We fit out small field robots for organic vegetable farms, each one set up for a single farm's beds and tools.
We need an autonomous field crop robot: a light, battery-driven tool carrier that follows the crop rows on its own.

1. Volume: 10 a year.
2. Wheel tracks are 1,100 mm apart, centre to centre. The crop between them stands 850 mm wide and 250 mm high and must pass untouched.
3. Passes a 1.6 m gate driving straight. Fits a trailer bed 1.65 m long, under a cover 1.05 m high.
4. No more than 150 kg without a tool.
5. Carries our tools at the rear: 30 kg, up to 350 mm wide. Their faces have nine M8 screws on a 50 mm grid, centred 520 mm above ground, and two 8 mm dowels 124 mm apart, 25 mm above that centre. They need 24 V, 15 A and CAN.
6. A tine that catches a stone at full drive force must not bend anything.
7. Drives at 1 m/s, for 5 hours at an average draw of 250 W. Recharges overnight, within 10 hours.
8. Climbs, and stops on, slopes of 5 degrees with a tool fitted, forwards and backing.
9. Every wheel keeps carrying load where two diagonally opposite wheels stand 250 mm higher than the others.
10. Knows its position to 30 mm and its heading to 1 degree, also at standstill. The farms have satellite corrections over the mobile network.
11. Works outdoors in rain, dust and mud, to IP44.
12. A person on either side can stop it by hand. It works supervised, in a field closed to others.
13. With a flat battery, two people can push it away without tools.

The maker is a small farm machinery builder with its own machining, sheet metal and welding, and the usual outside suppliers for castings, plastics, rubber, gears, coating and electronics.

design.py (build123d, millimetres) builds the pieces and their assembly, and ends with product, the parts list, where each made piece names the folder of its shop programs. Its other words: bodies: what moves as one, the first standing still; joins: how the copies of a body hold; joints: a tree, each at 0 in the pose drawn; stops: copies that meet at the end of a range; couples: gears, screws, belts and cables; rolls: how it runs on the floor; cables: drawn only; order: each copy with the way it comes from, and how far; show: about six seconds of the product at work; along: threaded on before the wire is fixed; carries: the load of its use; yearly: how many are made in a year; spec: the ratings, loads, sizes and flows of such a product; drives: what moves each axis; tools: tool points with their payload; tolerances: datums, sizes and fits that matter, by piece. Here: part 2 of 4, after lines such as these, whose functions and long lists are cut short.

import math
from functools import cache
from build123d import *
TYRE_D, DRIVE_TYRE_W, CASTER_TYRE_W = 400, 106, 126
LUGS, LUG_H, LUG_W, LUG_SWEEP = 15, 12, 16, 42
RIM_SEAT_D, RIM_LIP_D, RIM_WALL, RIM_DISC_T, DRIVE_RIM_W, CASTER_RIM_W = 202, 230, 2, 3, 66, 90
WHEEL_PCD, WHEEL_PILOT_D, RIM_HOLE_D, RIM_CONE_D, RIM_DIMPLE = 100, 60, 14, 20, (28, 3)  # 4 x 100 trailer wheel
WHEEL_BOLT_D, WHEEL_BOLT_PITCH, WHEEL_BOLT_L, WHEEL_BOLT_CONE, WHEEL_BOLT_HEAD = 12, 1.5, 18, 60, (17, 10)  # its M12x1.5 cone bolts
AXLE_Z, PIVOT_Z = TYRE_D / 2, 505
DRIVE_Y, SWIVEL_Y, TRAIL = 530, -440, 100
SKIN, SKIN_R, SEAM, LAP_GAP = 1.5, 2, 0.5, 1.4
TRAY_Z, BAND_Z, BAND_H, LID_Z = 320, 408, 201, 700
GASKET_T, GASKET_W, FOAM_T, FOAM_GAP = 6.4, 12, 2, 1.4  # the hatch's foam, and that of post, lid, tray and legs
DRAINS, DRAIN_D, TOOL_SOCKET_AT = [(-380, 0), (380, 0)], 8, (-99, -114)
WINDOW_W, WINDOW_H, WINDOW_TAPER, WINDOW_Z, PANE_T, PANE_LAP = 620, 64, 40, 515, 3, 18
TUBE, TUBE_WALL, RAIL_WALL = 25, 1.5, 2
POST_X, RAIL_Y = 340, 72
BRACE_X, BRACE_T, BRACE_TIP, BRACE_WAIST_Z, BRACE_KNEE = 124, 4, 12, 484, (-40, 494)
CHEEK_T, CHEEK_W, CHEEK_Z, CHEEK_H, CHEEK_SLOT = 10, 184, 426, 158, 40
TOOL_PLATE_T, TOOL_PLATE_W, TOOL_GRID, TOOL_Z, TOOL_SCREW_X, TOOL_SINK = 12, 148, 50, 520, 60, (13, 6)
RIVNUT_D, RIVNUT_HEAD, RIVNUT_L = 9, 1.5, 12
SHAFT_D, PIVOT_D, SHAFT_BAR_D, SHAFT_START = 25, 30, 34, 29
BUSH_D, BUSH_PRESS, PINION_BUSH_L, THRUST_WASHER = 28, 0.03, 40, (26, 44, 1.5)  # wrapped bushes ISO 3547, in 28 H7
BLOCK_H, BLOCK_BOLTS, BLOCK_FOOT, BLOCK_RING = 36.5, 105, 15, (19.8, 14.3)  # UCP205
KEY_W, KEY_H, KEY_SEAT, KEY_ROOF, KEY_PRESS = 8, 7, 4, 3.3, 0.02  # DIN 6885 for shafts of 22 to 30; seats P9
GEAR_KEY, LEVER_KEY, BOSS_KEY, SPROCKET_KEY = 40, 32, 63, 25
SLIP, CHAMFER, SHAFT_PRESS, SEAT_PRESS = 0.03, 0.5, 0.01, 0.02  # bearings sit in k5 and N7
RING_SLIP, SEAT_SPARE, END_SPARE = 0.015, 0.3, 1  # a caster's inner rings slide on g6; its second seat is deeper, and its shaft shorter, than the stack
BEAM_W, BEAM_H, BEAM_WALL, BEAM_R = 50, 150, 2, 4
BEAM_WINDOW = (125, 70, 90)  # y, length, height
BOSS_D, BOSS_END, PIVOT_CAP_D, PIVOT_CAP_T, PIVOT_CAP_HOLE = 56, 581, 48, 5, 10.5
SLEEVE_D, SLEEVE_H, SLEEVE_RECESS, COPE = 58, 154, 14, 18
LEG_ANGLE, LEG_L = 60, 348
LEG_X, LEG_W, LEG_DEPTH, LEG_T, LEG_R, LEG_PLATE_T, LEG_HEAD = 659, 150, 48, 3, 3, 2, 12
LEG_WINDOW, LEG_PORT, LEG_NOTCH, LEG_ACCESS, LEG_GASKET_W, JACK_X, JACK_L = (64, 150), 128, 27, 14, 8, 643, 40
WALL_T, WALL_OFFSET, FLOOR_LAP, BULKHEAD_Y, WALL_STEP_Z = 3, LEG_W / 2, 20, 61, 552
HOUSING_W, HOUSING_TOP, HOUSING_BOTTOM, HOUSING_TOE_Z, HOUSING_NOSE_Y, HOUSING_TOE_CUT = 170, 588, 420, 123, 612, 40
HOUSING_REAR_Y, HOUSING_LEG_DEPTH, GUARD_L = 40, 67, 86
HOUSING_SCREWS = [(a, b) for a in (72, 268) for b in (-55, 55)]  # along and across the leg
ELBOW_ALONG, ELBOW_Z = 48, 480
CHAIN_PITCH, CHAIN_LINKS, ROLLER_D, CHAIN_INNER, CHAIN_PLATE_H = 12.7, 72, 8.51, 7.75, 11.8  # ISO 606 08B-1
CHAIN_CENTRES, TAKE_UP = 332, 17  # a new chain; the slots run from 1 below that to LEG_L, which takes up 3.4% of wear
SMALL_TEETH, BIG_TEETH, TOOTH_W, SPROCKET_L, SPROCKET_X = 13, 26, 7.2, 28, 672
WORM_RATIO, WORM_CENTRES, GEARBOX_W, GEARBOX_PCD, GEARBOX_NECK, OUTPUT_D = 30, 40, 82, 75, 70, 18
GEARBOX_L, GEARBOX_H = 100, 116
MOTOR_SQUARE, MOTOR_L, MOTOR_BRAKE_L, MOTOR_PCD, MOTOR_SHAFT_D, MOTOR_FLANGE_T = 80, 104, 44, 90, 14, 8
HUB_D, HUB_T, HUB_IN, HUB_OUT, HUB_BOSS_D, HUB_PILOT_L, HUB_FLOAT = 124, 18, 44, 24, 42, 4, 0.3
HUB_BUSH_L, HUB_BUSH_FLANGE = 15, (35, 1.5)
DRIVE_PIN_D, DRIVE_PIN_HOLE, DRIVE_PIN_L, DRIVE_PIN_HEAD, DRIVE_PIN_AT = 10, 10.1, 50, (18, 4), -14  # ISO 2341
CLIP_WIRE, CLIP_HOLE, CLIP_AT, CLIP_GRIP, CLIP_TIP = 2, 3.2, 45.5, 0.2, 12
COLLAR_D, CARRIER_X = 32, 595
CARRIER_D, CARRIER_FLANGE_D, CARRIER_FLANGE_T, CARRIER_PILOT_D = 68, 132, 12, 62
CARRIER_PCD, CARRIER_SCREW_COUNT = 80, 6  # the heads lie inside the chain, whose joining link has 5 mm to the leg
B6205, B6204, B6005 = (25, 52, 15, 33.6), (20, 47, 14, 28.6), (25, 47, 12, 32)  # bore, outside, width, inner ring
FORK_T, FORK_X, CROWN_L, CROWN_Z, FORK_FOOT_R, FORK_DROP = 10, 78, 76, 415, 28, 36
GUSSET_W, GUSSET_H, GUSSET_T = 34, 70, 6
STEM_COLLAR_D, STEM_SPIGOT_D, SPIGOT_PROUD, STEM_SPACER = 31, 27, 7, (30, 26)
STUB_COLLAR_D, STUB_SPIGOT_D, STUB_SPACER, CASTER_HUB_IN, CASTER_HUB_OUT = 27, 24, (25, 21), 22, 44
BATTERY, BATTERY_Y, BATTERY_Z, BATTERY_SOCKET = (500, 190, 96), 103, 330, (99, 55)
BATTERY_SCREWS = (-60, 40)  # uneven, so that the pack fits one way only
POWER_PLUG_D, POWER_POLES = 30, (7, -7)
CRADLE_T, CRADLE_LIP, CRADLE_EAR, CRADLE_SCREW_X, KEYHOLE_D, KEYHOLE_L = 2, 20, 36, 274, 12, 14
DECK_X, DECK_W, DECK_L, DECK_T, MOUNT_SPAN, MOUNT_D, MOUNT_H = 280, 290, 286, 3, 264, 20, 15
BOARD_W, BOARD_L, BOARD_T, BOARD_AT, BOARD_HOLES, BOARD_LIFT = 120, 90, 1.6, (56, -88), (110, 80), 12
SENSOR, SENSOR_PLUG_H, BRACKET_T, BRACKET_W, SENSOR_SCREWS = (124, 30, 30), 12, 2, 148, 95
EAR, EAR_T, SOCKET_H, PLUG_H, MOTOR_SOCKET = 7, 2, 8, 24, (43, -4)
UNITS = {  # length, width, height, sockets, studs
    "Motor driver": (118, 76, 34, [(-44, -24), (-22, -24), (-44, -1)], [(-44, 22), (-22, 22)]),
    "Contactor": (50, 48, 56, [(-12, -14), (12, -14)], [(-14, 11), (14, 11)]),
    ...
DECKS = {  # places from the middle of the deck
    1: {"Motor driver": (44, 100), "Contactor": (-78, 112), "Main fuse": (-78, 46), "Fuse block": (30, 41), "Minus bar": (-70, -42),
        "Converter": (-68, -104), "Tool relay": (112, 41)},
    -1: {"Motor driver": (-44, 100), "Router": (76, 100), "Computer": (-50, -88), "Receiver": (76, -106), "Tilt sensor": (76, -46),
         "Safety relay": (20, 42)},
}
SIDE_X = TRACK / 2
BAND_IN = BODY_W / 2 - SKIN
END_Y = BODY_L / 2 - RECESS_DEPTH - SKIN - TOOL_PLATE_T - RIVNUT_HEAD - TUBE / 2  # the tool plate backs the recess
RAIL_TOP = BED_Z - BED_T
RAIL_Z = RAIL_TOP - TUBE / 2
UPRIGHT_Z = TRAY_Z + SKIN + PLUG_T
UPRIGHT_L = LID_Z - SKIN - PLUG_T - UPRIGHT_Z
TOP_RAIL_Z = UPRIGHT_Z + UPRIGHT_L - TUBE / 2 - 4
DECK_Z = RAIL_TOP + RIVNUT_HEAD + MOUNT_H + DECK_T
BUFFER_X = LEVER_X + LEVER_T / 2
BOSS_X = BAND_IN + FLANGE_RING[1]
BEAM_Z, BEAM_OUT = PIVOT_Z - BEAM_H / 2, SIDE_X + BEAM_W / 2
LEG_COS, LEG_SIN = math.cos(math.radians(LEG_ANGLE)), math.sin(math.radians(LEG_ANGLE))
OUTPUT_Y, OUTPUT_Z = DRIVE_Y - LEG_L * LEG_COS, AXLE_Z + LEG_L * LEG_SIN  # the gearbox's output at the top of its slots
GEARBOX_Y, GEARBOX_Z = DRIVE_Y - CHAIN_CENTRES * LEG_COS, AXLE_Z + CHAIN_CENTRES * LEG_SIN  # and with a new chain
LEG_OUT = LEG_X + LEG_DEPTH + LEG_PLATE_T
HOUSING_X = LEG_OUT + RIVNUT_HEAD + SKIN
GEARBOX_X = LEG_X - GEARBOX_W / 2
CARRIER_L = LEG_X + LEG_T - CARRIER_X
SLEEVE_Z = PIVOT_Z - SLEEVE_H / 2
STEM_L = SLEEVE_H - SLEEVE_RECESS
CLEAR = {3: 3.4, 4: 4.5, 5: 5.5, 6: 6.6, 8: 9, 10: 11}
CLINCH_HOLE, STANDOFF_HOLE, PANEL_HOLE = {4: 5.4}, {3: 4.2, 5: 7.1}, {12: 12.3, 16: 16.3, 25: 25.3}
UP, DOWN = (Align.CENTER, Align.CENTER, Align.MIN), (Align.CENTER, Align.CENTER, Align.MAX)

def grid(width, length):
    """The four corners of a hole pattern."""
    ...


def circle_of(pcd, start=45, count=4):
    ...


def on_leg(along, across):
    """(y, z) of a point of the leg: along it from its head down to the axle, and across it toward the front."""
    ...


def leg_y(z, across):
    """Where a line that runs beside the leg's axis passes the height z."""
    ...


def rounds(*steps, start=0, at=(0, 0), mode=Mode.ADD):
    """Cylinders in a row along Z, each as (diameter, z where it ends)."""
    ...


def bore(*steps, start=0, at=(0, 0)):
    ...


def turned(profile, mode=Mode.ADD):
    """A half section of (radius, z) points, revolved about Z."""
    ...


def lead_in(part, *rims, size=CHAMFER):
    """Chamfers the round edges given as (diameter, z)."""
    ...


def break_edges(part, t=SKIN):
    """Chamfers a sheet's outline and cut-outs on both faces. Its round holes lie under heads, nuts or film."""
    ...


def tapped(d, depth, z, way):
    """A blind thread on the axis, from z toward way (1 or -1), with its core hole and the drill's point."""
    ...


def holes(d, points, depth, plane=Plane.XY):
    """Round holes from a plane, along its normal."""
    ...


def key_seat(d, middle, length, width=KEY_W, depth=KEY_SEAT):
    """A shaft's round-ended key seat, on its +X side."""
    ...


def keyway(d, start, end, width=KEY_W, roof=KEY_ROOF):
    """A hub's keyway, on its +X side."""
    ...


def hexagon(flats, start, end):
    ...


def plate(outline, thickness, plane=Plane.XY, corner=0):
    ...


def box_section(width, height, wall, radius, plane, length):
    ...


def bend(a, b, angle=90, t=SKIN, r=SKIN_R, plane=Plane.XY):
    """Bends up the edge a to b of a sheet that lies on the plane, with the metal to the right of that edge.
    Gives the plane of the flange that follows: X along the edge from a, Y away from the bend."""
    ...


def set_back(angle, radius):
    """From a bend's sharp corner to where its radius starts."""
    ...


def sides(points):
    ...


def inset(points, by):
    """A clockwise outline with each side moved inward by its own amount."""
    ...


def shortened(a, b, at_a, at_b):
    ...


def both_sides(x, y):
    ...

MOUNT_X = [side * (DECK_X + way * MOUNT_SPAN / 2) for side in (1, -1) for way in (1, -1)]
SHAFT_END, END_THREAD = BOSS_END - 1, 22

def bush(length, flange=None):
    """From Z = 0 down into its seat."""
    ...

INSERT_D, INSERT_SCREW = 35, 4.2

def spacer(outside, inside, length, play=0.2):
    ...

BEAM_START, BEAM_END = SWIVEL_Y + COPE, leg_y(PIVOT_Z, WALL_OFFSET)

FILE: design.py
def beam(side):
    """Y forward from the pivot. The window gives room for the motor's lead and vents the tube."""
    box_section(BEAM_W, BEAM_H, BEAM_WALL, BEAM_R, Plane.XZ.offset(-BEAM_START), BEAM_START - BEAM_END - BEAM_H)
    split(bisect_by=Plane((0, BEAM_END, 0), z_dir=(0, LEG_SIN, LEG_COS)), keep=Keep.BOTTOM)
    bore((SLEEVE_D, BEAM_H), start=-BEAM_H, at=(0, SWIVEL_Y))
    holes(BOSS_D + 0.2, [(0, 0)], BEAM_W, Plane.YZ.offset(-BEAM_W / 2))
    with BuildSketch(Plane.YZ) as window:
        with Locations((BEAM_WINDOW[0], 0)):
            RectangleRounded(*BEAM_WINDOW[1:], 12)
    extrude(window.sketch, amount=side * BEAM_W, mode=Mode.SUBTRACT)


@cache
def make_right_beam():
    with BuildPart() as tube:
        beam(1)
    return tube.part


@cache
def make_left_beam():
    with BuildPart() as tube:
        beam(-1)
    return tube.part


BOSS_L = BOSS_END - BOSS_X


@cache
def make_pivot_boss():
    with BuildPart() as boss:
        rounds((40, 4), (BOSS_D, BOSS_L))
        bore((PIVOT_D, BOSS_L))
        lead_in(boss, (PIVOT_D, 0), (PIVOT_D, BOSS_L), (BOSS_D, 4), (BOSS_D, BOSS_L), size=1)
        keyway(PIVOT_D, 0, BOSS_L)
    return boss.part


SLEEVE_BORE = 42


@cache
def make_swivel_sleeve(stock=0):
    """Its seats are turned with stock, and bored to size after welding."""
    seat, width = B6005[1] - SEAT_PRESS - 2 * stock, B6005[2]
    with BuildPart() as sleeve:
        rounds((SLEEVE_D, SLEEVE_H))
        bore((seat, width), (SLEEVE_BORE, STEM_L - width - SEAT_SPARE), (seat, SLEEVE_H))
        lead_in(sleeve, (seat, 0), (seat, SLEEVE_H), size=CHAMFER + stock)
        lead_in(sleeve, (SLEEVE_D, 0), (SLEEVE_D, SLEEVE_H))
    return sleeve.part


@cache
def make_sleeve_cap():
    with BuildPart() as cap:
        rounds((B6005[1] + 0.15, 0), (SLEEVE_D - 4, 2), (14, 3), start=-8)
        bore((B6005[1] - 3, 0), start=-8)
    return cap.part


LEG_FLAT = LEG_W - 2 * (LEG_T + LEG_R)
GEARBOX_SCREWS = circle_of(GEARBOX_PCD)
AXLE_AT, SMALL_AT = (DRIVE_Y - OUTPUT_Y, AXLE_Z - OUTPUT_Z), (GEARBOX_Y - OUTPUT_Y, GEARBOX_Z - OUTPUT_Z)
CARRIER_HOLES = circle_of(CARRIER_PCD, 90, CARRIER_SCREW_COUNT)
CARRIER_SCREWS = [(AXLE_AT[0] + y, AXLE_AT[1] + z) for y, z in circle_of(CARRIER_PCD, 90 - LEG_ANGLE, CARRIER_SCREW_COUNT)]
JACK_Y = OUTPUT_Y + TAKE_UP / 2 * LEG_COS


def from_output(along, across):
    """A point of the leg in the leg's own frame: X forward and Y up from its head."""
    y, z = on_leg(along, across)
    return y - OUTPUT_Y, z - OUTPUT_Z


def leg_outline(width):
    with BuildSketch() as outline:
        with Locations(from_output((LEG_L - LEG_HEAD) / 2, 0)):
            SlotCenterToCenter(LEG_L + LEG_HEAD, width, rotation=-LEG_ANGLE)
    return outline.sketch


def take_up_slots(width, points, depth):
    """Along the leg, for points of the gearbox given from its output."""
    with BuildSketch() as slots:
        with Locations(*[Vector(from_output(TAKE_UP / 2, 0)) + p for p in points]):
            SlotCenterToCenter(TAKE_UP, width, rotation=-LEG_ANGLE)
    extrude(slots.sketch, amount=depth, mode=Mode.SUBTRACT)


@cache
def make_right_leg():
    """A channel that carries the gearbox in slots; a screw in the floor jacks it up to tension the chain."""
    with BuildPart() as leg:
        extrude(leg_outline(LEG_FLAT), amount=LEG_T)
        length, height = LEG_L - 1, LEG_DEPTH - LEG_T - LEG_R
        for a, b in (((0, LEG_FLAT / 2), (length, LEG_FLAT / 2)), ((length, -LEG_FLAT / 2), (0, -LEG_FLAT / 2))):
            plate([(0, 0), (length, 0), (length, height), (0, height)], LEG_T, bend(from_output(*a), from_output(*b), 90, LEG_T, LEG_R))
        take_up_slots(CLEAR[6], GEARBOX_SCREWS, LEG_T)
        take_up_slots(LEG_NOTCH, [(0, 0)], LEG_T)
        with Locations(from_output(TAKE_UP / 2, 0)):  # the output shaft drops in here
            Box(LEG_NOTCH, LEG_W, LEG_T, align=(Align.CENTER, Align.MIN, Align.MIN), mode=Mode.SUBTRACT)
        holes(CARRIER_PILOT_D + 0.3, [AXLE_AT], LEG_T)
        holes(CLEAR[6] + 0.4, CARRIER_SCREWS, LEG_T)
    return leg.part


@cache
def make_left_leg():
    with BuildPart() as leg:
        add(mirror(make_right_leg(), Plane.XY, mode=Mode.PRIVATE))
    return leg.part


TOE_R = LEG_FLAT / 2 + 0.2
TOE_DRAIN_ANGLE = 180 - LEG_ANGLE  # round the strip from its front end to its lowest point


@cache
def make_leg_toe():
    """A rolled strip that closes the leg round the big sprocket. Its hole drains the chain case, and the housing shields it from soil."""
    radial = Plane(Pos(0, LEG_DEPTH / 2, TOE_R + LEG_PLATE_T) * Rot(0, 180 - TOE_DRAIN_ANGLE, 0))
    with BuildPart() as toe:
        bend((0, LEG_DEPTH), (0, 0), 180, LEG_PLATE_T, TOE_R)
        holes(DRAIN_D, [(0, 0)], TOE_R + 2 * LEG_PLATE_T, radial)
    return toe.part


@cache
def make_leg_plate():
    """Closes the leg to a box. The port passes the big sprocket, the window reaches the chain, the slots the screws behind it."""
    with BuildPart() as cover:
        extrude(leg_outline(LEG_W - 2), amount=LEG_PLATE_T)
        with BuildSketch():
            with Locations(from_output(LEG_L / 2, 0)):
                RectangleRounded(LEG_WINDOW[1], LEG_WINDOW[0], 8, rotation=-LEG_ANGLE)
        extrude(amount=LEG_PLATE_T, mode=Mode.SUBTRACT)
        holes(LEG_PORT, [AXLE_AT], LEG_PLATE_T)
        take_up_slots(LEG_ACCESS, [(0, 0), *GEARBOX_SCREWS], LEG_PLATE_T)
        holes(RIVNUT_D, [from_output(*p) for p in HOUSING_SCREWS], LEG_PLATE_T)
    return cover.part


@cache
def make_leg_gasket():
    """Foam, drawn at its free thickness: the housing squeezes it by a quarter, and so shuts the leg's port, window and slots against soil."""
    with BuildPart() as gasket:
        extrude(leg_outline(LEG_W - 8), amount=FOAM_T)
        extrude(leg_outline(LEG_W - 8 - 2 * LEG_GASKET_W), amount=FOAM_T, mode=Mode.SUBTRACT)
    return gasket.part


HOUSING_KNEE_Y = HOUSING_REAR_Y + HOUSING_X - BEAM_OUT - 2  # the back of the housing stands at 45 degrees
FLOOR_END = leg_y(BEAM_Z, WALL_OFFSET + WALL_T) + 3


@cache
def make_motor_floor(brushed=True):
    """X is outward from the middle of the beam."""
    near, leg, out = BEAM_W / 2 - FLOOR_LAP, LEG_X - SIDE_X, LEG_OUT - SIDE_X - 1
    heel, rear = leg_y(BEAM_Z, -LEG_W / 2) - 3, HOUSING_REAR_Y + 4
    with BuildPart() as floor:
        plate([(near, rear), (BEAM_W / 2, rear), (out, rear + out - BEAM_W / 2), (out, heel), (leg, heel), (leg, FLOOR_END), (near, FLOOR_END)], WALL_T,
              corner=1.5)
        holes(DRAIN_D, [((BEAM_W / 2 + leg) / 2, y) for y in (OUTPUT_Y, OUTPUT_Y + BULKHEAD_Y + 24)], WALL_T)
        holes(RIVNUT_D, [(JACK_X - SIDE_X, JACK_Y)], WALL_T)
        if brushed:
            break_edges(floor, WALL_T)
    return floor.part


@cache
def make_front_wall():
    """Caps the beam and laps onto the leg's front flange. X is outward from the middle of the beam, Y up the slope."""
    high, low = BEAM_H / LEG_SIN, (WALL_STEP_Z - BEAM_Z) / LEG_SIN
    w, leg = BEAM_W / 2, LEG_X + LEG_DEPTH / 2 - SIDE_X
    with BuildPart() as wall:
        plate([(-w, 0), (leg, 0), (leg, low), (w, low), (w, high), (-w, high)], WALL_T, corner=1.5)
    return wall.part


BULKHEAD_H = OUTPUT_Z - BEAM_Z + (WALL_OFFSET - (BULKHEAD_Y + WALL_T) * LEG_SIN) / LEG_COS


@cache
def make_bulkhead():
    with BuildPart() as bulkhead:
        plate([(0, 0), (LEG_X - BEAM_OUT, 0), (LEG_X - BEAM_OUT, BULKHEAD_H), (0, BULKHEAD_H)], WALL_T, corner=1.5)
    return bulkhead.part


def elbow_seat(side):
    """On the slanted back of a drive housing, looking outward, with X up."""
    along, half = ELBOW_ALONG * math.sqrt(0.5), math.sqrt(0.5)
    return Plane((side * (BEAM_OUT + 2 + along), HOUSING_REAR_Y + along, ELBOW_Z), x_dir=(0, 0, 1), z_dir=(side * half, -half, 0))


def side_plane(x):
    """X forward and Y up, at that distance to the right of the middle."""
    return Plane.YZ.offset(x)


@cache
def make_left_housing(brushed=True):
    """The white cover of the drive: one sheet, its outer face on Z = 0, X forward, Y up from the ground."""
    half, back, knee_back = HOUSING_W / 2, SKIN_R + SKIN, set_back(45, SKIN_R + SKIN)
    nose_z = OUTPUT_Z - ((HOUSING_NOSE_Y - OUTPUT_Y) * LEG_SIN - half) / LEG_COS
    corners = [(HOUSING_KNEE_Y, HOUSING_BOTTOM), (HOUSING_KNEE_Y, HOUSING_TOP), (leg_y(HOUSING_TOP, half), HOUSING_TOP), (HOUSING_NOSE_Y, nose_z),
               (HOUSING_NOSE_Y, HOUSING_TOE_Z + HOUSING_TOE_CUT), (HOUSING_NOSE_Y - HOUSING_TOE_CUT, HOUSING_TOE_Z),
               (leg_y(HOUSING_TOE_Z, -half), HOUSING_TOE_Z), (leg_y(HOUSING_BOTTOM, -half), HOUSING_BOTTOM)]
    flat = inset(corners, [knee_back] + [back] * 6 + [0])
    narrow, mid, wide = (depth - back for depth in (HOUSING_LEG_DEPTH, HOUSING_X - BEAM_OUT - 2, HOUSING_X - SIDE_X + BEAM_W / 2))
    rear = (HOUSING_X - BEAM_OUT - 2) * math.sqrt(2) - knee_back - SKIN
    with BuildPart() as housing:
        plate(flat, SKIN)
        for k, (a, b) in enumerate(sides(flat)[:7]):
            a, b = shortened(a, b, SEAM, 4 if k == 6 else SEAM)
            flange, l = bend(a, b, 45 if k == 0 else 90), (b - a).length
            if k == 0:  # the slanted back
                outline = [(0, 0), (l, 0), (l + 2, 4), (l + 2, rear), (0, rear)]
            elif k == 1:  # the top, which reaches over the beam
                tail = HOUSING_REAR_Y - a.X
                outline = [(0, 0), (l, 0), (l + 1, 3), (l + 1, wide), (tail, wide), (tail, mid), (-3, 1.5 - knee_back + 1)]
            elif k == 2:  # the front, wide down to the underside of the beam
                drop = (HOUSING_TOP - HOUSING_BOTTOM) / LEG_SIN
                outline = [(0, 0), (l, 0), (l, narrow), (drop, narrow), (drop, wide), (0, wide)]
            elif k == 6:  # the back of the leg, wide as a mudguard
                outline = [(0, 0), (l, 0), (l, mid), (l - GUARD_L, mid), (l - GUARD_L, narrow), (0, narrow)]
            else:
                outline = [(0, 0), (l, 0), (l, narrow), (0, narrow)]
            plate(outline, SKIN, flange)
        holes(CLEAR[6] + 1, [on_leg(*p) for p in HOUSING_SCREWS], SKIN)
        holes(PANEL_HOLE[25], [(0, 0)], -SKIN, Plane(side_plane(-HOUSING_X).location.inverse() * elbow_seat(-1).location))
        if brushed:
            break_edges(housing)
    return housing.part


@cache
def make_right_housing(brushed=True):
    with BuildPart() as housing:
        add(mirror(make_left_housing(brushed), Plane.XY, mode=Mode.PRIVATE))
    return housing.part


# ---------------------------------------------------------------- drive

AXLE_START, AXLE_END = SIDE_X - HUB_IN - HUB_BUSH_FLANGE[1] - HUB_FLOAT, SPROCKET_X + SPROCKET_L - 1
COLLAR_X, SPROCKET_KEY_AT, HUB_THREAD = SIDE_X + HUB_OUT + HUB_BUSH_FLANGE[1], SPROCKET_X + SPROCKET_L / 2 - 1, 19
HUB_FACE = RIM_DISC_T / 2


@cache
def make_drive_axle():
    """Z is the distance from the middle of the robot."""
    with BuildPart() as axle:
        rounds((SHAFT_D - SLIP, COLLAR_X), (COLLAR_D, CARRIER_X), (SHAFT_D + SHAFT_PRESS, CARRIER_X + CARRIER_L + 1), (SHAFT_D - SLIP, AXLE_END),
               start=AXLE_START)
        lead_in(axle, (SHAFT_D - SLIP, AXLE_START), (SHAFT_D - SLIP, AXLE_END))
        tapped(10, HUB_THREAD, AXLE_START, 1)
        tapped(10, END_THREAD, AXLE_END, -1)
        holes(DRIVE_PIN_HOLE, [(0, SIDE_X + DRIVE_PIN_AT)], COLLAR_D, Plane.XZ.offset(-COLLAR_D / 2))
        key_seat(SHAFT_D, SPROCKET_KEY_AT, SPROCKET_KEY)
    return axle.part


@cache
def make_drive_hub():
    """Z is outward from the middle of the wheel. A cross pin drives it; with the pin pulled it runs free on two bushes, and the robot can be pushed."""
    pilot = WHEEL_PILOT_D - 0.2
    with BuildPart() as hub:
        rounds((HUB_BOSS_D, -HUB_PILOT_L), (pilot, HUB_FACE), (HUB_D, HUB_FACE + HUB_T), (HUB_BOSS_D, HUB_OUT), start=-HUB_IN)
        bore((BUSH_D, HUB_BUSH_L + 1 - HUB_IN), (SHAFT_D + 0.5, HUB_OUT - HUB_BUSH_L - 1), (BUSH_D, HUB_OUT), start=-HUB_IN)
        lead_in(hub, *[(d, z) for d in (BUSH_D, HUB_BOSS_D) for z in (-HUB_IN, HUB_OUT)], (pilot, -HUB_PILOT_L), (HUB_D, HUB_FACE), (HUB_D, HUB_FACE + HUB_T))
        holes(WHEEL_BOLT_D, circle_of(WHEEL_PCD), HUB_OUT)
        holes(DRIVE_PIN_HOLE, [(0, DRIVE_PIN_AT)], HUB_D, Plane.XZ.offset(-HUB_D / 2))
    return hub.part


@cache
def make_hub_bush():
    return bush(HUB_BUSH_L, HUB_BUSH_FLANGE)


@cache
def make_drive_pin():
    """Z is the pin, from the middle of the hub."""
    r = HUB_BOSS_D / 2
    with BuildPart() as pin:
        rounds((DRIVE_PIN_D, r), (DRIVE_PIN_HEAD[0], r + DRIVE_PIN_HEAD[1]), start=r - DRIVE_PIN_L)
        lead_in(pin, (DRIVE_PIN_D, r - DRIVE_PIN_L), size=1.5)
        holes(CLIP_HOLE, [(0, r - CLIP_AT)], 2 * r, Plane.YZ.offset(-r))
    return pin.part


@cache
def make_r_clip():
    """Its straight leg lies along X through the drive pin; the bowed one springs over the pin, and is drawn a little into it."""
    with BuildPart() as clip:
        with BuildLine() as wire:
            bow = CenterArc((0, 0), (DRIVE_PIN_D + CLIP_WIRE) / 2 - CLIP_GRIP, 130, -80)
            JernArc(bow @ 0, -(bow % 0), 4, -80)
            waist = JernArc(bow @ 1, bow % 1, 4, 85)
            rise = Line(waist @ 1, waist @ 1 + (waist % 1) * 6)
            eye = JernArc(rise @ 1, rise % 1, (rise @ 1).Y / (1 + math.sqrt(0.5)), -225)
            leg = Line(eye @ 1, (-CLIP_TIP, 0))
        with BuildSketch(Plane(leg @ 1, z_dir=leg % 1)):
            Circle(CLIP_WIRE / 2)
        sweep(path=wire.wire())
    return clip.part


CARRIER_BORE = 46


@cache
def make_bearing_carrier():
    seat, width = B6205[1] - SEAT_PRESS, B6205[2]
    face = CARRIER_L - LEG_T
    with BuildPart() as carrier:
        rounds((CARRIER_D, face - CARRIER_FLANGE_T), (CARRIER_FLANGE_D, face), (CARRIER_PILOT_D, CARRIER_L))
        bore((seat, width), (CARRIER_BORE, CARRIER_L - width), (seat, CARRIER_L))
        lead_in(carrier, (seat, 0), (seat, CARRIER_L), (CARRIER_D, 0), (CARRIER_PILOT_D, CARRIER_L), (CARRIER_FLANGE_D, face),
                (CARRIER_FLANGE_D, face - CARRIER_FLANGE_T))
        holes(6, CARRIER_HOLES, CARRIER_L)
    return carrier.part


@cache
def make_bearing_spacer():
    return spacer(COLLAR_D, SHAFT_D, CARRIER_L - 2 * B6205[2])


@cache
def make_sprocket_spacer():
    return spacer(COLLAR_D, SHAFT_D, SPROCKET_X - LEG_X - LEG_T)


def pitch_radius(teeth):
    return CHAIN_PITCH / 2 / math.sin(math.pi / teeth)


def sprocket(teeth, hub_d, bore_d, *key):
    """A roller's seat lies on +X, over the keyway."""
    r, seat = pitch_radius(teeth), ROLLER_D / 2 + 0.15
    with BuildPart() as wheel:
        with BuildSketch():
            Circle(r + 3.4)
            with PolarLocations(r, teeth):
                Circle(seat, mode=Mode.SUBTRACT)
                Polygon((-1.9, -seat + 0.45), (4.5, -seat - 2.2), (4.5, seat + 2.2), (-1.9, seat - 0.45), align=None, mode=Mode.SUBTRACT)
        extrude(amount=TOOTH_W)
        rounds((hub_d, SPROCKET_L))
        bore((bore_d, SPROCKET_L))
        keyway(bore_d, 0, SPROCKET_L, *key)
    return wheel.part


@cache
def make_small_sprocket():
    return sprocket(SMALL_TEETH, 37, OUTPUT_D, 6, 2.8)


@cache
def make_big_sprocket():
    return sprocket(BIG_TEETH, 56, SHAFT_D)


@cache
def chain_pins():
    """The pins round the loop, in the leg's own frame."""
    small, big = pitch_radius(SMALL_TEETH), pitch_radius(BIG_TEETH)
    lean = math.asin((big - small) / CHAIN_CENTRES)
    down = -math.radians(LEG_ANGLE)
    wraps = [(math.pi - 2 * lean) / (2 * math.pi) * SMALL_TEETH, (math.pi + 2 * lean) / (2 * math.pi) * BIG_TEETH]
    free = (CHAIN_LINKS - sum(wraps)) / 2
    on = lambda centre, r, turn: Vector(centre) + Vector(math.cos(turn), math.sin(turn)) * r
    enter, leave = down + math.pi / 2 + lean, down + 3 * math.pi / 2 - lean
    pins = []
    for k in range(CHAIN_LINKS):
        if k <= wraps[0]:
            pins.append(on(SMALL_AT, small, enter + k * 2 * math.pi / SMALL_TEETH))
        elif (s := k - wraps[0]) <= free:
            pins.append(on(SMALL_AT, small, leave) * (1 - s / free) + on(AXLE_AT, big, leave) * (s / free))
        elif (s := s - free) <= wraps[1]:
            pins.append(on(AXLE_AT, big, leave + s * 2 * math.pi / BIG_TEETH))
        else:
            s -= wraps[1]
            pins.append(on(AXLE_AT, big, enter) * (1 - s / free) + on(SMALL_AT, small, enter) * (s / free))
    return pins


def seat_angle(centre):
    """Degrees from upright, about +X, at which a sprocket's seat takes the roller nearest to it."""
    pin = min(chain_pins(), key=lambda p: (p - Vector(centre)).length) - Vector(centre)
    teeth = SMALL_TEETH if centre == SMALL_AT else BIG_TEETH
    return (math.degrees(math.atan2(pin.Y, pin.X)) - 90) % (360 / teeth)


@cache
def make_chain():
    links, inner = sides(chain_pins()), CHAIN_INNER / 2
    with BuildPart() as chain:
        for start, pairs in ((inner, links[::2]), (inner + 1.8, links[1::2])):
            with BuildSketch(Plane.XY.offset(start), Plane.XY.offset(-start - 1.6)):
                with Locations(*[Location((a + b) / 2, math.degrees(math.atan2((b - a).Y, (b - a).X))) for a, b in pairs]):
                    SlotCenterToCenter(CHAIN_PITCH, CHAIN_PLATE_H)
            extrude(amount=1.6)
        for d, reach in ((ROLLER_D, inner), (4.45, 8.5)):
            with BuildSketch():
                with Locations(*chain_pins()):
                    Circle(d / 2)
            extrude(amount=reach, both=True)
    return chain.part


WORM_PLANE = Plane((0, -GEARBOX_NECK, WORM_CENTRES), x_dir=(0, 0, 1), z_dir=(0, 1, 0))
WORM_D, WORM_WHEEL_D, WORM_L, WORM_BEARING = 24, 55, 112, (36, 11, 22)
MOTOR_SCREWS = circle_of(MOTOR_PCD)


@cache
def make_gearbox():
    """X is the output's axis; the motor's flange looks to the rear."""
    with BuildPart() as case:
        with BuildSketch(Plane.YZ) as outline:
            with Locations((0, (GEARBOX_H - GEARBOX_L) / 2)):
                RectangleRounded(GEARBOX_L, GEARBOX_H, 14)
        extrude(amount=GEARBOX_W / 2 - 6, both=True)
        with BuildSketch(Plane.YZ):
            Circle(GEARBOX_PCD / 2 + 7)
        extrude(amount=GEARBOX_W / 2, both=True)
        with BuildSketch(WORM_PLANE):
            RectangleRounded(MOTOR_SQUARE, MOTOR_SQUARE, 6)
        extrude(amount=10)
        with BuildSketch(WORM_PLANE):
            Circle(25)
        extrude(amount=24)
        holes(WORM_D + 0.2, [(0, 0)], WORM_L + 1, WORM_PLANE)
        holes(WORM_BEARING[0] + 0.1, [(0, 0)], WORM_BEARING[2] - WORM_BEARING[1] + 0.2, WORM_PLANE.offset(WORM_BEARING[1] - 0.1))
        holes(6, MOTOR_SCREWS, 10, WORM_PLANE)
        holes(25.1, [(0, 0)], GEARBOX_W, Plane.YZ.offset(-GEARBOX_W / 2))
        holes(WORM_WHEEL_D + 3, [(0, 0)], 24.4, Plane.YZ.offset(-12.2))
        for way in (1, -1):
            holes(6, GEARBOX_SCREWS, -way * 12, Plane.YZ.offset(way * GEARBOX_W / 2))
    return case.part


@cache
def make_worm():
    with BuildPart() as worm:
        rounds((WORM_D, WORM_BEARING[1]), (WORM_BEARING[0], WORM_BEARING[2]), (WORM_D, WORM_L), start=1)
        bore((MOTOR_SHAFT_D, 32))
        keyway(MOTOR_SHAFT_D, 0, 32, 5, 2.3)
    return worm.part


@cache
def make_gearbox_output():
    """Z is outward from the middle of the gearbox."""
    shoulder = SPROCKET_X - GEARBOX_X
    with BuildPart() as output:
        rounds((25, -12), (WORM_WHEEL_D, 12), (25, shoulder), (OUTPUT_D, shoulder + SPROCKET_L - 1), start=1 - GEARBOX_W / 2)
        bore((6, shoulder + SPROCKET_L), start=shoulder + SPROCKET_L - 17)
        key_seat(OUTPUT_D, shoulder + SPROCKET_L / 2 - 1, 22, 6, 3.5)
    return output.part


MOTOR_PLUG = Vector(-MOTOR_SQUARE / 2 - 20, 0, -64)


@cache
def make_motor():
    """Z along the shaft from the flange, X up; brake and encoder sit under the round cover."""
    with BuildPart() as motor:
        with BuildSketch():
            RectangleRounded(MOTOR_SQUARE, MOTOR_SQUARE, 6)
        extrude(amount=-MOTOR_L)
        with Locations(*[(x, y, -MOTOR_FLANGE_T) for x, y in grid(MOTOR_SQUARE, MOTOR_SQUARE)]):
            Box(29, 29, MOTOR_L, align=DOWN, mode=Mode.SUBTRACT)
        rounds((MOTOR_SQUARE - 8, -MOTOR_L), start=-MOTOR_L - MOTOR_BRAKE_L)
        fillet(motor.edges().filter_by(GeomType.CIRCLE).sort_by(Axis.Z)[0], 6)
        holes(CLEAR[6], MOTOR_SCREWS, -MOTOR_FLANGE_T)
        bore((15.1, -80.2), (45, -19.8), (15.1, 0), start=-MOTOR_L - 30.2)
        with Locations((-MOTOR_SQUARE / 2 - 16, 0, MOTOR_PLUG.Z + 36)):
            Box(32, 26, 26)
        rounds((21, MOTOR_PLUG.Z + 24), start=MOTOR_PLUG.Z, at=(MOTOR_PLUG.X, 0))  # angled M23 plug
    return motor.part


@cache
def make_motor_rotor():
    with BuildPart() as rotor:
        rounds((15, -80), (44, -20), (15, 0), (MOTOR_SHAFT_D, 30), start=-MOTOR_L - 30)
        with Locations((MOTOR_SHAFT_D / 2 - 0.5, 0, 16)):
            Box(5, 5, 22)
    return rotor.part


# ---------------------------------------------------------------- caster

CROWN_TOP = CROWN_Z + FORK_T
STEM_COLLAR = SLEEVE_Z - CROWN_TOP
FORK_H = CROWN_Z - AXLE_Z
STUB_SHOULDER, STUB_THREAD = CASTER_HUB_OUT, 18
STEM_D, STUB_D = B6005[0] - RING_SLIP, B6204[0] - RING_SLIP
STEM_END, STUB_END = STEM_L - END_SPARE, END_SPARE - CASTER_HUB_IN


@cache
def make_fork_crown():
    with BuildPart() as crown:
        with BuildSketch():
            Circle(CROWN_L / 2)
            Rectangle(FORK_X + FORK_T + 4, CROWN_L, align=(Align.MIN, Align.CENTER))
        extrude(amount=FORK_T)
        bore((STEM_SPIGOT_D + 0.3, FORK_T))
    return crown.part


@cache
def make_fork_leg():
    """X forward from the swivel, Y up from the axle."""
    edge = CROWN_L / 2 - 2
    with BuildPart() as leg:
        with BuildSketch():
            with BuildLine():
                top = Polyline((-edge, FORK_H - FORK_DROP / 3), (-edge, FORK_H), (edge, FORK_H), (edge, FORK_H - FORK_DROP))
                foot = CenterArc((-TRAIL, 0), FORK_FOOT_R, 155, 175)
                Line(top @ 0, foot @ 0)
                Line(top @ 1, foot @ 1)
            make_face()
        extrude(amount=FORK_T)
        bore((STUB_SPIGOT_D + 0.3, FORK_T), at=(-TRAIL, 0))
    return leg.part


@cache
def make_fork_gusset():
    with BuildPart() as gusset:
        plate([(0, 0), (GUSSET_W, 0), (GUSSET_W, 4), (14, 24), (4, GUSSET_H), (0, GUSSET_H)], GUSSET_T)
    return gusset.part


@cache
def make_swivel_stem():
    """Z = 0 is the shoulder under the lower bearing. The spigot passes through the crown and takes a 4 mm fillet weld below it."""
    foot = -STEM_COLLAR - FORK_T - SPIGOT_PROUD
    with BuildPart() as stem:
        rounds((STEM_SPIGOT_D, -STEM_COLLAR), (STEM_COLLAR_D, 0), (STEM_D, STEM_END), start=foot)
        lead_in(stem, (STEM_D, STEM_END), (STEM_SPIGOT_D, foot))
        tapped(8, STUB_THREAD, STEM_END, -1)
    return stem.part


@cache
def make_stub_axle():
    """Z is outward from the middle of the wheel. The spigot passes through the leg, and takes a 5 mm fillet weld on each side of it."""
    tip = FORK_X + FORK_T + SPIGOT_PROUD
    with BuildPart() as stub:
        rounds((STUB_D, STUB_SHOULDER), (STUB_COLLAR_D, FORK_X), (STUB_SPIGOT_D, tip), start=STUB_END)
        lead_in(stub, (STUB_D, STUB_END), (STUB_SPIGOT_D, tip))
        tapped(8, STUB_THREAD, STUB_END, 1)
    return stub.part


@cache
def make_stem_spacer():
    return spacer(*STEM_SPACER, STEM_L - 2 * B6005[2], play=0)


@cache
def make_stub_spacer():
    return spacer(*STUB_SPACER, CASTER_HUB_IN + CASTER_HUB_OUT - 2 * B6204[2], play=0)


CASTER_HUB_BORE = 41


@cache
def make_caster_hub():
    seat, width = B6204[1] - SEAT_PRESS, B6204[2]
    face, pilot = HUB_FACE, WHEEL_PILOT_D - 0.2
    with BuildPart() as hub:
        rounds((pilot, face), (HUB_D, face + HUB_T), (pilot, CASTER_HUB_OUT), start=-CASTER_HUB_IN)
        bore((seat, width + SEAT_SPARE - CASTER_HUB_IN), (CASTER_HUB_BORE, CASTER_HUB_OUT - width), (seat, CASTER_HUB_OUT), start=-CASTER_HUB_IN)
        lead_in(hub, *[(d, z) for d in (seat, pilot) for z in (-CASTER_HUB_IN, CASTER_HUB_OUT)], (HUB_D, face), (HUB_D, face + HUB_T))
        holes(WHEEL_BOLT_D, circle_of(WHEEL_PCD), CASTER_HUB_OUT)
    return hub.part


# ---------------------------------------------------------------- wheels

CONE_H = (RIM_CONE_D - RIM_HOLE_D) / 2 / math.tan(math.radians(WHEEL_BOLT_CONE / 2))
DIMPLE_Z = -RIM_DISC_T / 2 - RIM_DIMPLE[1]


def rim(width):
    seat, lip, w, t = RIM_SEAT_D / 2, RIM_LIP_D / 2, width / 2, RIM_WALL
    well = seat - 14
    outside = [(lip, w + 7), (lip, w + 3), (lip - 3, w), (seat, w), (seat, w - 14), (well, w - 22)]
    inside = [(well - t, w - 21), (seat - t, w - 13), (seat - t, w + t), (lip - 4, w + t), (lip - t, w + 4), (lip - t, w + 7)]
    flipped = lambda points: [(r, -z) for r, z in points[::-1]]
    with BuildPart() as wheel:
        turned(outside + flipped(outside) + flipped(inside) + inside)
        rounds((2 * well - 1, RIM_DISC_T / 2), start=-RIM_DISC_T / 2)
        bore((WHEEL_PILOT_D, w), start=-w)
        with Locations(*[(x, y, DIMPLE_Z) for x, y in circle_of(WHEEL_PCD)]):
            Cylinder(RIM_DIMPLE[0] / 2, RIM_DIMPLE[1], align=UP)
            Cone(RIM_CONE_D / 2, RIM_HOLE_D / 2, CONE_H, align=UP, mode=Mode.SUBTRACT)
        holes(RIM_HOLE_D, circle_of(WHEEL_PCD), width, Plane.XY.offset(-w))
        with BuildSketch(Plane((well + 3, 0, 19 - w), z_dir=(-1, 0, -1))):
            Circle(4)
        extrude(amount=26)  # valve
    return wheel.part


@cache
def make_drive_rim():
    return rim(DRIVE_RIM_W)


@cache
def make_caster_rim():
    return rim(CASTER_RIM_W)


@cache
def make_wheel_bolt():
    """Z = 0 is the mouth of its seat in the rim."""
    (flats, high), r, tip, proud = WHEEL_BOLT_HEAD, WHEEL_BOLT_D / 2, -CONE_H - WHEEL_BOLT_L, CONE_H / 3
    wide = RIM_CONE_D / 2 + (RIM_CONE_D - RIM_HOLE_D) / 6
    with BuildPart() as bolt:
        turned([(0, tip), (r, tip), (r, -CONE_H), (RIM_HOLE_D / 2, -CONE_H), (wide, proud), (0, proud)])
        hexagon(flats, proud, proud + high)
    return bolt.part


def tyre_section(radius, width, rim_width, wall=0):
    """The section out to the tread; with a wall, the air inside it."""
    r, w, bead, lip = radius - wall, width / 2 - wall, rim_width / 2 - wall, RIM_LIP_D / 2
    with BuildSketch(Plane.XZ) as section:
        with BuildLine():
            for way in (1, -1):
                Line((RIM_SEAT_D / 2, way * bead), (lip + 1, way * bead))
                ThreePointArc((lip + 1, way * bead), (r - 48, way * w), (r - 22, way * (w - 6)))
                ThreePointArc((r - 22, way * (w - 6)), (r - 11.5, way * (w - 14.5)), (r - 5, way * (w - 27)))
            ThreePointArc((r - 5, w - 27), (r, 0), (r - 5, 27 - w))
            Line((RIM_SEAT_D / 2, bead), (RIM_SEAT_D / 2, -bead))
        make_face()
    return section.sketch


@cache
def make_caster_tyre():
    with BuildPart() as tyre:
        revolve(tyre_section(TYRE_D / 2, CASTER_TYRE_W, CASTER_RIM_W), Axis.Z)
        revolve(tyre_section(TYRE_D / 2, CASTER_TYRE_W, CASTER_RIM_W, 8), Axis.Z, mode=Mode.SUBTRACT)
    return tyre.part

@cache
def make_drive_tyre():
    """Chevron lugs, staggered from side to side."""
    r, w = TYRE_D / 2, DRIVE_TYRE_W / 2
    carcass = r - LUG_H, DRIVE_TYRE_W - 6, DRIVE_RIM_W
    with BuildPart() as tyre:
        revolve(tyre_section(*carcass), Axis.Z)
        lugs = []
        for way, turn in ((1, 0), (-1, 180 / LUGS)):
            with BuildSketch(Plane((0, 0, 0), x_dir=(1, 0, 0), z_dir=(0, -way * w, LUG_SWEEP)).offset(-LUG_W / 2)) as bar:
                run = math.hypot(w, LUG_SWEEP) / w
                Polygon(*[(math.sqrt((r - drop) ** 2 - (z * LUG_SWEEP / w) ** 2), z * run) for z, drop in
                          ((-4, 16), (-4, 0.2), (10, 0.2), (28, 4), (42, 13), (w - 5, 30), (w - 5, 50), (30, 40))], align=None)
            lug = extrude(bar.sketch, amount=LUG_W, mode=Mode.PRIVATE)
            lugs += [Rot(0, 0, turn + k * 360 / LUGS) * lug for k in range(LUGS)]
        add(lugs)
        revolve(tyre_section(*carcass, 7), Axis.Z, mode=Mode.SUBTRACT)
    return tyre.part


# ---------------------------------------------------------------- battery, decks and electric units

BATTERY_SEAT = Plane((BATTERY_SOCKET[0], -BATTERY[1] / 2, BATTERY_SOCKET[1]), x_dir=(1, 0, 0), z_dir=(0, -1, 0))
TERMINAL_D, TERMINAL_H = 14, 16
CRADLE_H = RAIL_TOP - TUBE - RIVNUT_HEAD - BATTERY_Z + CRADLE_T
CRADLE_HOLES = [(side * CRADLE_SCREW_X, y - BATTERY_Y) for side in (1, -1) for y in (RAIL_Y, END_Y)]
BATTERY_HOLES = [(y, BATTERY[2] / 2) for y in BATTERY_SCREWS]


@cache
def make_battery():
    """Its socket looks to the rear, where a hand reaches it from below once the tray is off."""
    with BuildPart() as pack:
        Box(*BATTERY, align=UP)
        fillet(pack.edges(), 5)
        with BuildSketch(BATTERY_SEAT):
            Circle(POWER_PLUG_D / 2 + 3)
            Circle(POWER_PLUG_D / 2, mode=Mode.SUBTRACT)
        extrude(amount=SOCKET_H)
        for way in (1, -1):
            holes(6, BATTERY_HOLES, -way * 14, Plane.YZ.offset(way * BATTERY[0] / 2))
    return pack.part


@cache
def make_battery_cradle():
    """Its ears have keyholes: it is hung on its four loose screws, which are then tightened."""
    t = r = CRADLE_T
    x, y, wall_w = BATTERY[0] / 2 - r, BATTERY[1] / 2 - r + 1, BATTERY[1] - 24
    with BuildPart() as cradle:
        plate([(-x, -y), (-x, y), (x, y), (x, -y)], t)
        for way in (1, -1):
            wall, high = bend((way * x, way * wall_w / 2), (way * x, -way * wall_w / 2), 90, t, r), CRADLE_H - 2 * (r + t)
            plate([(0, 0), (wall_w, 0), (wall_w, high), (0, high)], t, wall)
            under = Plane(wall.from_local_coords((wall_w, 0, t)), x_dir=-wall.x_dir, z_dir=-wall.z_dir)
            plate([(0, 0), (wall_w, 0), (wall_w, CRADLE_EAR), (0, CRADLE_EAR)], t, bend((0, high), (wall_w, high), 90, t, r, under))
            long = 2 * x - 24
            plate([(0, 0), (long, 0), (long, CRADLE_LIP), (0, CRADLE_LIP)], t, bend((-way * long / 2, way * y), (way * long / 2, way * y), 90, t, r))
            holes(CLEAR[6] + 1, [(u, v + t) for u, v in BATTERY_HOLES], way * t, Plane.YZ.offset(way * BATTERY[0] / 2))
        with BuildSketch(Plane.XY.offset(CRADLE_H)):
            with Locations(*[(x, y + KEYHOLE_L / 2 - 1) for x, y in CRADLE_HOLES]):
                SlotCenterToCenter(KEYHOLE_L + 2, CLEAR[6] + 0.4, rotation=90)
            with Locations(*[(x, y + KEYHOLE_L) for x, y in CRADLE_HOLES]):
                Circle(KEYHOLE_D / 2)
        extrude(amount=-t, mode=Mode.SUBTRACT)
        with BuildSketch():
            with GridLocations(150, 1, 3, 1):
                RectangleRounded(110, 110, 15)
        extrude(amount=t, mode=Mode.SUBTRACT)
    return cradle.part


def unit_screws(name, at=(0, 0)):
    return [(at[0] + way * (UNITS[name][0] / 2 + EAR), at[1]) for way in (1, -1)]


def unit_sockets(name):
    """Thread and place of each socket."""
    return [(12, at) for at in UNITS[name][3]] + [(23, MOTOR_SOCKET)] * (name == "Motor driver")


BOARD_FIXINGS = grid(*BOARD_HOLES) + [(0, way * BOARD_HOLES[1] / 2) for way in (1, -1)]
BOARD_SCREWS = [(BOARD_AT[0] + x, BOARD_AT[1] + y) for x, y in BOARD_FIXINGS]
DECK_SCREWS = grid(MOUNT_SPAN, 2 * RAIL_Y)


def deck(side):
    with BuildSketch() as outline:
        RectangleRounded(DECK_W, DECK_L, 10)
    extrude(outline.sketch, amount=DECK_T)
    holes(CLEAR[6] + 0.4, DECK_SCREWS, DECK_T)
    holes(CLINCH_HOLE[4], [p for name, at in DECKS[side].items() for p in unit_screws(name, at)], DECK_T)


@cache
def make_power_deck():
    with BuildPart() as sheet:
        deck(1)
        holes(STANDOFF_HOLE[3], BOARD_SCREWS, DECK_T)
    return sheet.part


@cache
def make_control_deck():
    with BuildPart() as sheet:
        deck(-1)
    return sheet.part


BOARD_PLUGS = {"contactor": (18, 37), "supply": (-18, 37), "converter": (-38, 37),
               "computer": (-38, -37), "safety relay": (18, -37), "precharge": (38, -37)}
BOARD_PLUG_H = 6


@cache
def make_safety_board():
    with BuildPart() as board:
        with BuildSketch():
            Rectangle(BOARD_W, BOARD_L)
        extrude(amount=BOARD_T)
        holes(3.2, BOARD_FIXINGS, BOARD_T)
    return board.part


@cache
def make_unit(name):
    """A bought box with two ears, M12 sockets and booted studs on its top."""
    length, width, height, _, studs = UNITS[name]
    with BuildPart() as unit:
        with BuildSketch():
            RectangleRounded(length + 2 * EAR + 10, min(width, 30), 4)
        extrude(amount=EAR_T)
        with BuildSketch():
            RectangleRounded(length, width, 5)
        extrude(amount=height)
        holes(CLEAR[4] + 0.5, unit_screws(name), EAR_T)
        if name in ("Motor driver", "Computer", "Converter"):
            with Locations((8 if name == "Motor driver" else 0, 0, height)):
                with GridLocations(1, 8, 1, 8 if name == "Motor driver" else 5 if name == "Computer" else 2):
                    Box(36 if name == "Motor driver" else length - 12, 3, 5, align=UP)  # cooling fins
        for d, at in unit_sockets(name):
            rounds((d + 4, height + SOCKET_H), start=height, at=at)
            bore((d, height + SOCKET_H), start=height, at=at)
        for at in studs:
            rounds((TERMINAL_D, height + TERMINAL_H), start=height, at=at)
    return unit.part


@cache
def make_plug(d):
    with BuildPart() as plug:
        rounds((d, 0), (d + 3, 10), (d + 1, PLUG_H - 5), (d - 2, PLUG_H), start=1 - SOCKET_H)
    return plug.part


BRACKET_Y, BRACKET_L = END_Y + TUBE / 2 + RIVNUT_HEAD, 96
SENSOR_Y, SHELF_Z = BRACKET_L - SENSOR[1] / 2, WINDOW_Z - SENSOR[2] / 2


@cache
def make_sensor_bracket():
    """Upside down: the shelf lies on Z = 0."""
    t = r = BRACKET_T
    w, drop = BRACKET_W / 2, SHELF_Z - RAIL_Z + TUBE / 2 - r - t
    with BuildPart() as bracket:
        plate([(-w, r + t), (-w, 20), (-SENSOR[0] / 2, BRACKET_L), (SENSOR[0] / 2, BRACKET_L), (w, 20), (w, r + t)], t)
        plate([(0, 0), (2 * w, 0), (2 * w, drop), (0, drop)], t, bend((w, r + t), (-w, r + t), 90, t, r))
        holes(CLEAR[6] + 0.4, both_sides(TOOL_SCREW_X, SHELF_Z - RAIL_Z), -t, Plane.XZ)
        holes(CLEAR[3] + 0.2, both_sides(SENSOR_SCREWS / 2, SENSOR_Y), t)
    return bracket.part


@cache
def make_obstacle_sensor():
    with BuildPart() as sensor:
        Box(*SENSOR, align=UP)
        fillet(sensor.edges().filter_by(Axis.Y), 8)
        holes(14, [(x, SENSOR[2] / 2) for x in (-46, 0, 46)], 2, Plane.XZ.offset(-SENSOR[1] / 2))  # lenses
        holes(3, both_sides(SENSOR_SCREWS / 2, 0), 6)
        rounds((12, SENSOR[2] + SENSOR_PLUG_H), start=SENSOR[2])
    return sensor.part


# ---------------------------------------------------------------- standard parts

BUTTON_HEADS = {3: (5.7, 1.65, 2), 4: (7.6, 2.2, 2.5), 5: (9.5, 2.75, 3), 6: (10.5, 3.3, 4), 8: (14, 4.4, 5), 10: (17.5, 5.5, 6)}
HEX_HEADS = {6: (10, 4), 10: (16, 6.4)}
ELBOW_REACH, ELBOW_RISE, ELBOW_THREAD = 19, 32, 11


@cache
def make_button_screw(d, length):
    head, high, flats = BUTTON_HEADS[d]
    with BuildPart() as screw:
        turned([(0, -length), (d / 2, -length), (d / 2, 0), (head / 2, 0), (head / 2, 0.15 * high), (0.45 * head, 0.4 * high), (0.66 * flats, high), (0, high)])
        with BuildSketch(Plane.XY.offset(high)):
            RegularPolygon(flats / 2, 6, major_radius=False)
        extrude(amount=-0.6 * high, mode=Mode.SUBTRACT)
    return screw.part


@cache
def make_hex_bolt(d, length):
    flats, high = HEX_HEADS[d]
    with BuildPart() as bolt:
        rounds((d, 0), start=-length)
        hexagon(flats, 0, high)
    return bolt.part


@cache
def make_pin(d, start, end):
    with BuildPart() as pin:
        rounds((d, end), start=start)
    return pin.part


@cache
def make_ring(inside, outside, start, end):
    with BuildPart() as ring:
        rounds((outside, end), start=start)
        bore((inside, end), start=start)
    return ring.part


@cache
def make_nut(d, flats, high, collar=0):
    with BuildPart() as nut:
        hexagon(flats, 0, high)
        if collar:
            rounds((0.94 * flats, collar), start=high)
        bore((d, max(high, collar)))
    return nut.part


@cache
def make_rivet_nut():
    with BuildPart() as nut:
        rounds((RIVNUT_D, 0), (13, RIVNUT_HEAD), start=-RIVNUT_L)
        bore((6, RIVNUT_HEAD), start=-RIVNUT_L)
    return nut.part


@cache
def make_clinch_nut():
    with BuildPart() as nut:
        rounds((CLINCH_HOLE[4], 0), (7.9, 2), start=-0.9)
        bore((4, 2), start=-0.9)
    return nut.part


@cache
def make_key(length, width=KEY_W, height=KEY_H):
    """X is up from its seat."""
    with BuildPart() as key:
        with BuildSketch(Plane.YZ):
            SlotOverall(length, width, rotation=90)
        extrude(amount=height)
    return key.part


@cache
def make_gland(thread, flats, high, cable):
    with BuildPart() as gland:
        hexagon(flats, 0, 3.5)
        rounds((thread, 0), (thread - 1, 5.5), (1.11 * flats, high), start=-8)
        lead_in(gland, (1.11 * flats, high), size=2.5)
        bore((cable, high), start=-8)
    return gland.part


@cache
def make_elbow_plug():
    """Z is its thread, X the way of the cable."""
    with BuildPart() as elbow:
        hexagon(29, 0, 4)
        rounds((25, 0), (26, ELBOW_REACH + 14), start=-ELBOW_THREAD)
        lead_in(elbow, (26, ELBOW_REACH + 14), size=2)
        with BuildSketch(Plane.YZ):
            with Locations((0, ELBOW_REACH)):
                Circle(11)
        extrude(amount=ELBOW_RISE)
    return elbow.part


def make_inner_ring(bearing):
    return make_ring(bearing[0], bearing[3], 0, bearing[2])


def make_outer_ring(bearing):
    return make_ring(bearing[3] + 0.4, bearing[1], 0, bearing[2])


# ---------------------------------------------------------------- placing, in the order of assembly

places, bodies, joins = {}, {"body": []}, []
SIDES = {1: "right", -1: "left"}
FLIP = Rot(0, 180, 0)


def place(piece, *spots, on="body"):
    """Sets copies of a piece on a body and gives their names."""
    first = len(places.setdefault(piece, [])) + 1
    places[piece] += spots
    names = [f"{piece}-{first + k}" for k in range(len(spots))]
    bodies.setdefault(on, []).extend(names)
    return names


def put(names, way=None, travel=300):
    return {"put": names} if way is None else {"put": names, "from": [round(v, 5) for v in way], "travel": travel}


def join(names, other, how):
    joins.extend([name, part, how] for name in names for part in other)
    return names


def way_of(spot):
    return Plane(spot).z_dir


def fit(piece, spots, on="body", into=None, how="press", travel=30):
    """The step that brings small parts in along their own axis."""
    names = place(piece, *spots, on=on)
    return put(join(names, into, how) if into else names, way_of(spots[0]), travel)


def spread(base, points, z=0, flipped=False):
    return [base * Pos(x, y, z) * (FLIP if flipped else Location()) for x, y in points]


def facing(origin, z, x=None):
    return Plane(origin, x_dir=x, z_dir=z).location


def across(side, x=0, y=0, z=PIVOT_Z, turn=0):
    """On a cross axis: Z outward, X up."""
    return Pos(side * x, y, z) * Rot(turn, 0, 0) * facing((0, 0, 0), (side, 0, 0), (0, 0, 1))


def paired(side, origin, x, z, thickness):
    """A flat plate as it lies on the right, or turned over for the left."""
    if side > 0:
        return facing(origin, z, x)
    left = lambda v: Vector(-v[0], v[1], v[2])
    return facing(left(tuple(Vector(origin) + Vector(z) * thickness)), -left(z), left(x))


def group(name, steps, way=None, travel=300, path=None):
    return [{"group": name, "steps": steps}, {"put": ["@" + name], "path": path} if path else put(["@" + name], way, travel)]


def bearing(size, spot, fixed, turning, seat):
    """Both rings, the outer one pressed into its seat."""
    return join(place(f"Bearing {size} outer ring", spot, on=fixed), seat, "press") + place(f"Bearing {size} inner ring", spot, on=turning)


def key_in(shaft, spot, d, middle, length, on):
    name = join(place(f"Key 8x7x{length}", spot * Pos(d / 2 - KEY_SEAT, 0, middle), on=on), shaft, "press")
    return put(name, Plane(spot).x_dir, 20)


def frame_steps():
    """MIG-welded, coated, then given its rivet nuts and plugs."""
    middle = UPRIGHT_Z + UPRIGHT_L / 2
    uprights = {(s, e): place("Upright", Pos(s * POST_X, e * END_Y, middle) * Rot(0, 90, 0)) for s in SIDES for e in SIDES}
    ties = {s: join(place("Tie", Pos(s * POST_X, 0, RAIL_Z - TUBE) * Rot(0, 0, 90)), uprights[s, 1] + uprights[s, -1], "weld") for s in SIDES}
    ends = {(e, z): join(place("End rail", Pos(0, e * END_Y, z) * Rot(0, 0, 90 - 90 * e)), uprights[1, e] + uprights[-1, e], "weld")
            for z in (RAIL_Z, TOP_RAIL_Z) for e in SIDES}
    rails = {e: join(place("Main rail", Pos(0, e * RAIL_Y, RAIL_Z)), ties[1] + ties[-1], "weld") for e in SIDES}
    bed = join(place("Bed", Pos(0, 0, RAIL_TOP)), rails[1] + rails[-1] + ends[1, RAIL_Z] + ends[-1, RAIL_Z], "weld")
    cheeks = {s: join(place("Cheek", paired(s, (BAND_IN - CHEEK_T, 0, PIVOT_Z), (0, 1, 0), (1, 0, 0), CHEEK_T)), rails[1] + rails[-1], "weld") for s in SIDES}
    carriers = rails[1] + rails[-1] + ends[-1, RAIL_Z] + ends[-1, TOP_RAIL_Z]
    braces = join(place("Tool brace", *[paired(s, (BRACE_X, 0, 0), (0, 1, 0), (1, 0, 0), BRACE_T) for s in SIDES]), carriers, "weld")
    steps = [put(ties[1]), put(uprights[1, 1], (0, 1, 0)), put(uprights[1, -1], (0, -1, 0)), put(ends[1, RAIL_Z] + ends[-1, RAIL_Z], (-1, 0, 0)),
             put(uprights[-1, 1] + uprights[-1, -1], (-1, 0, 0)), put(ties[-1], (-1, 0, 0)), put(rails[1] + rails[-1], (0, 0, 1)), put(bed, (0, 0, 1)),
             put(cheeks[1], (1, 0, 0)), put(cheeks[-1], (-1, 0, 0)), put(braces, (0, 0, 1)), put(ends[1, TOP_RAIL_Z] + ends[-1, TOP_RAIL_Z], (0, 0, 1))]
    for e in SIDES:
        steps.append(fit("Rivet nut", [Pos(x, e * RAIL_Y, RAIL_TOP) for x in MOUNT_X + [BUFFER_X, -BUFFER_X]], into=rails[e], how="crimp"))
    for tube, y in ((rails[1], RAIL_Y), (ends[1, RAIL_Z], END_Y)):
        steps.append(fit("Rivet nut", spread(Pos(0, 0, RAIL_TOP - TUBE), both_sides(CRADLE_SCREW_X, y), flipped=True), into=tube, how="crimp"))
    for e, z in ((1, RAIL_Z), (-1, RAIL_Z), (-1, TOP_RAIL_Z)):
        steps.append(fit("Rivet nut", [facing((s * TOOL_SCREW_X, e * (END_Y + TUBE / 2), z), (0, e, 0)) for s in SIDES], into=ends[e, z], how="crimp"))
    for (s, e), upright in uprights.items():
        steps.append(fit("Tube plug", [Pos(s * POST_X, e * END_Y, LID_Z - SKIN)], into=upright))
        steps.append(fit("Tube plug", [Pos(s * POST_X, e * END_Y, TRAY_Z + SKIN) * FLIP], into=upright))
    steps.append(fit("Rocker buffer", spread(Pos(0, 0, RAIL_TOP + RIVNUT_HEAD), grid(2 * BUFFER_X, 2 * RAIL_Y))))
    steps.append(fit("Deck mount", [Pos(x, e * RAIL_Y, RAIL_TOP + RIVNUT_HEAD) for x in MOUNT_X for e in SIDES]))
    return steps


def deck_steps(side):
    top, name = Pos(side * DECK_X, 0, DECK_Z), "Power deck" if side > 0 else "Control deck"
    sheet = place(name, top * Pos(0, 0, -DECK_T))
    screws = [p for unit, at in DECKS[side].items() for p in unit_screws(unit, at)]
    steps = [put(sheet), fit("Clinch nut", spread(top, screws, -DECK_T, True), into=sheet)]
    if side > 0:
        posts = join(place("Board standoff", *spread(top, BOARD_SCREWS, -DECK_T)), sheet, "press")
        steps += [put(posts, (0, 0, -1), 30), fit("Safety board", spread(top, [BOARD_AT], BOARD_LIFT - DECK_T)),
                  fit("Screw M3x6, thread lock", spread(top, BOARD_SCREWS, BOARD_LIFT - DECK_T + BOARD_T))]
    steps += [fit(unit, spread(top, [at]), travel=80) for unit, at in DECKS[side].items()]
    steps.append(fit("Screw M4x8, thread lock", spread(top, screws, EAR_T)))
    for plug, size in (("Plug", 12), ("Motor plug", 23)):
        steps.append(fit(plug, [top * Pos(*at) * Pos(*socket, UNITS[unit][2] + SOCKET_H) for unit, at in DECKS[side].items() for d,
                                socket in unit_sockets(unit) if d == size]))
    return group(name.lower(), steps, (0, 0, 1)) + [fit("Locknut M6", spread(top, DECK_SCREWS))]


def block_screw(spot, shaft_d, on):
    """Locks a pillow block's insert to its shaft."""
    # One of each insert's two set screws is drawn, and none on the flange bearings
    return fit("Set screw M6x6", [spot * Pos(shaft_d / 2 + 6, 0, INSERT_SCREW - BLOCK_RING[0]) * Rot(0, 90, 0)], on=on)
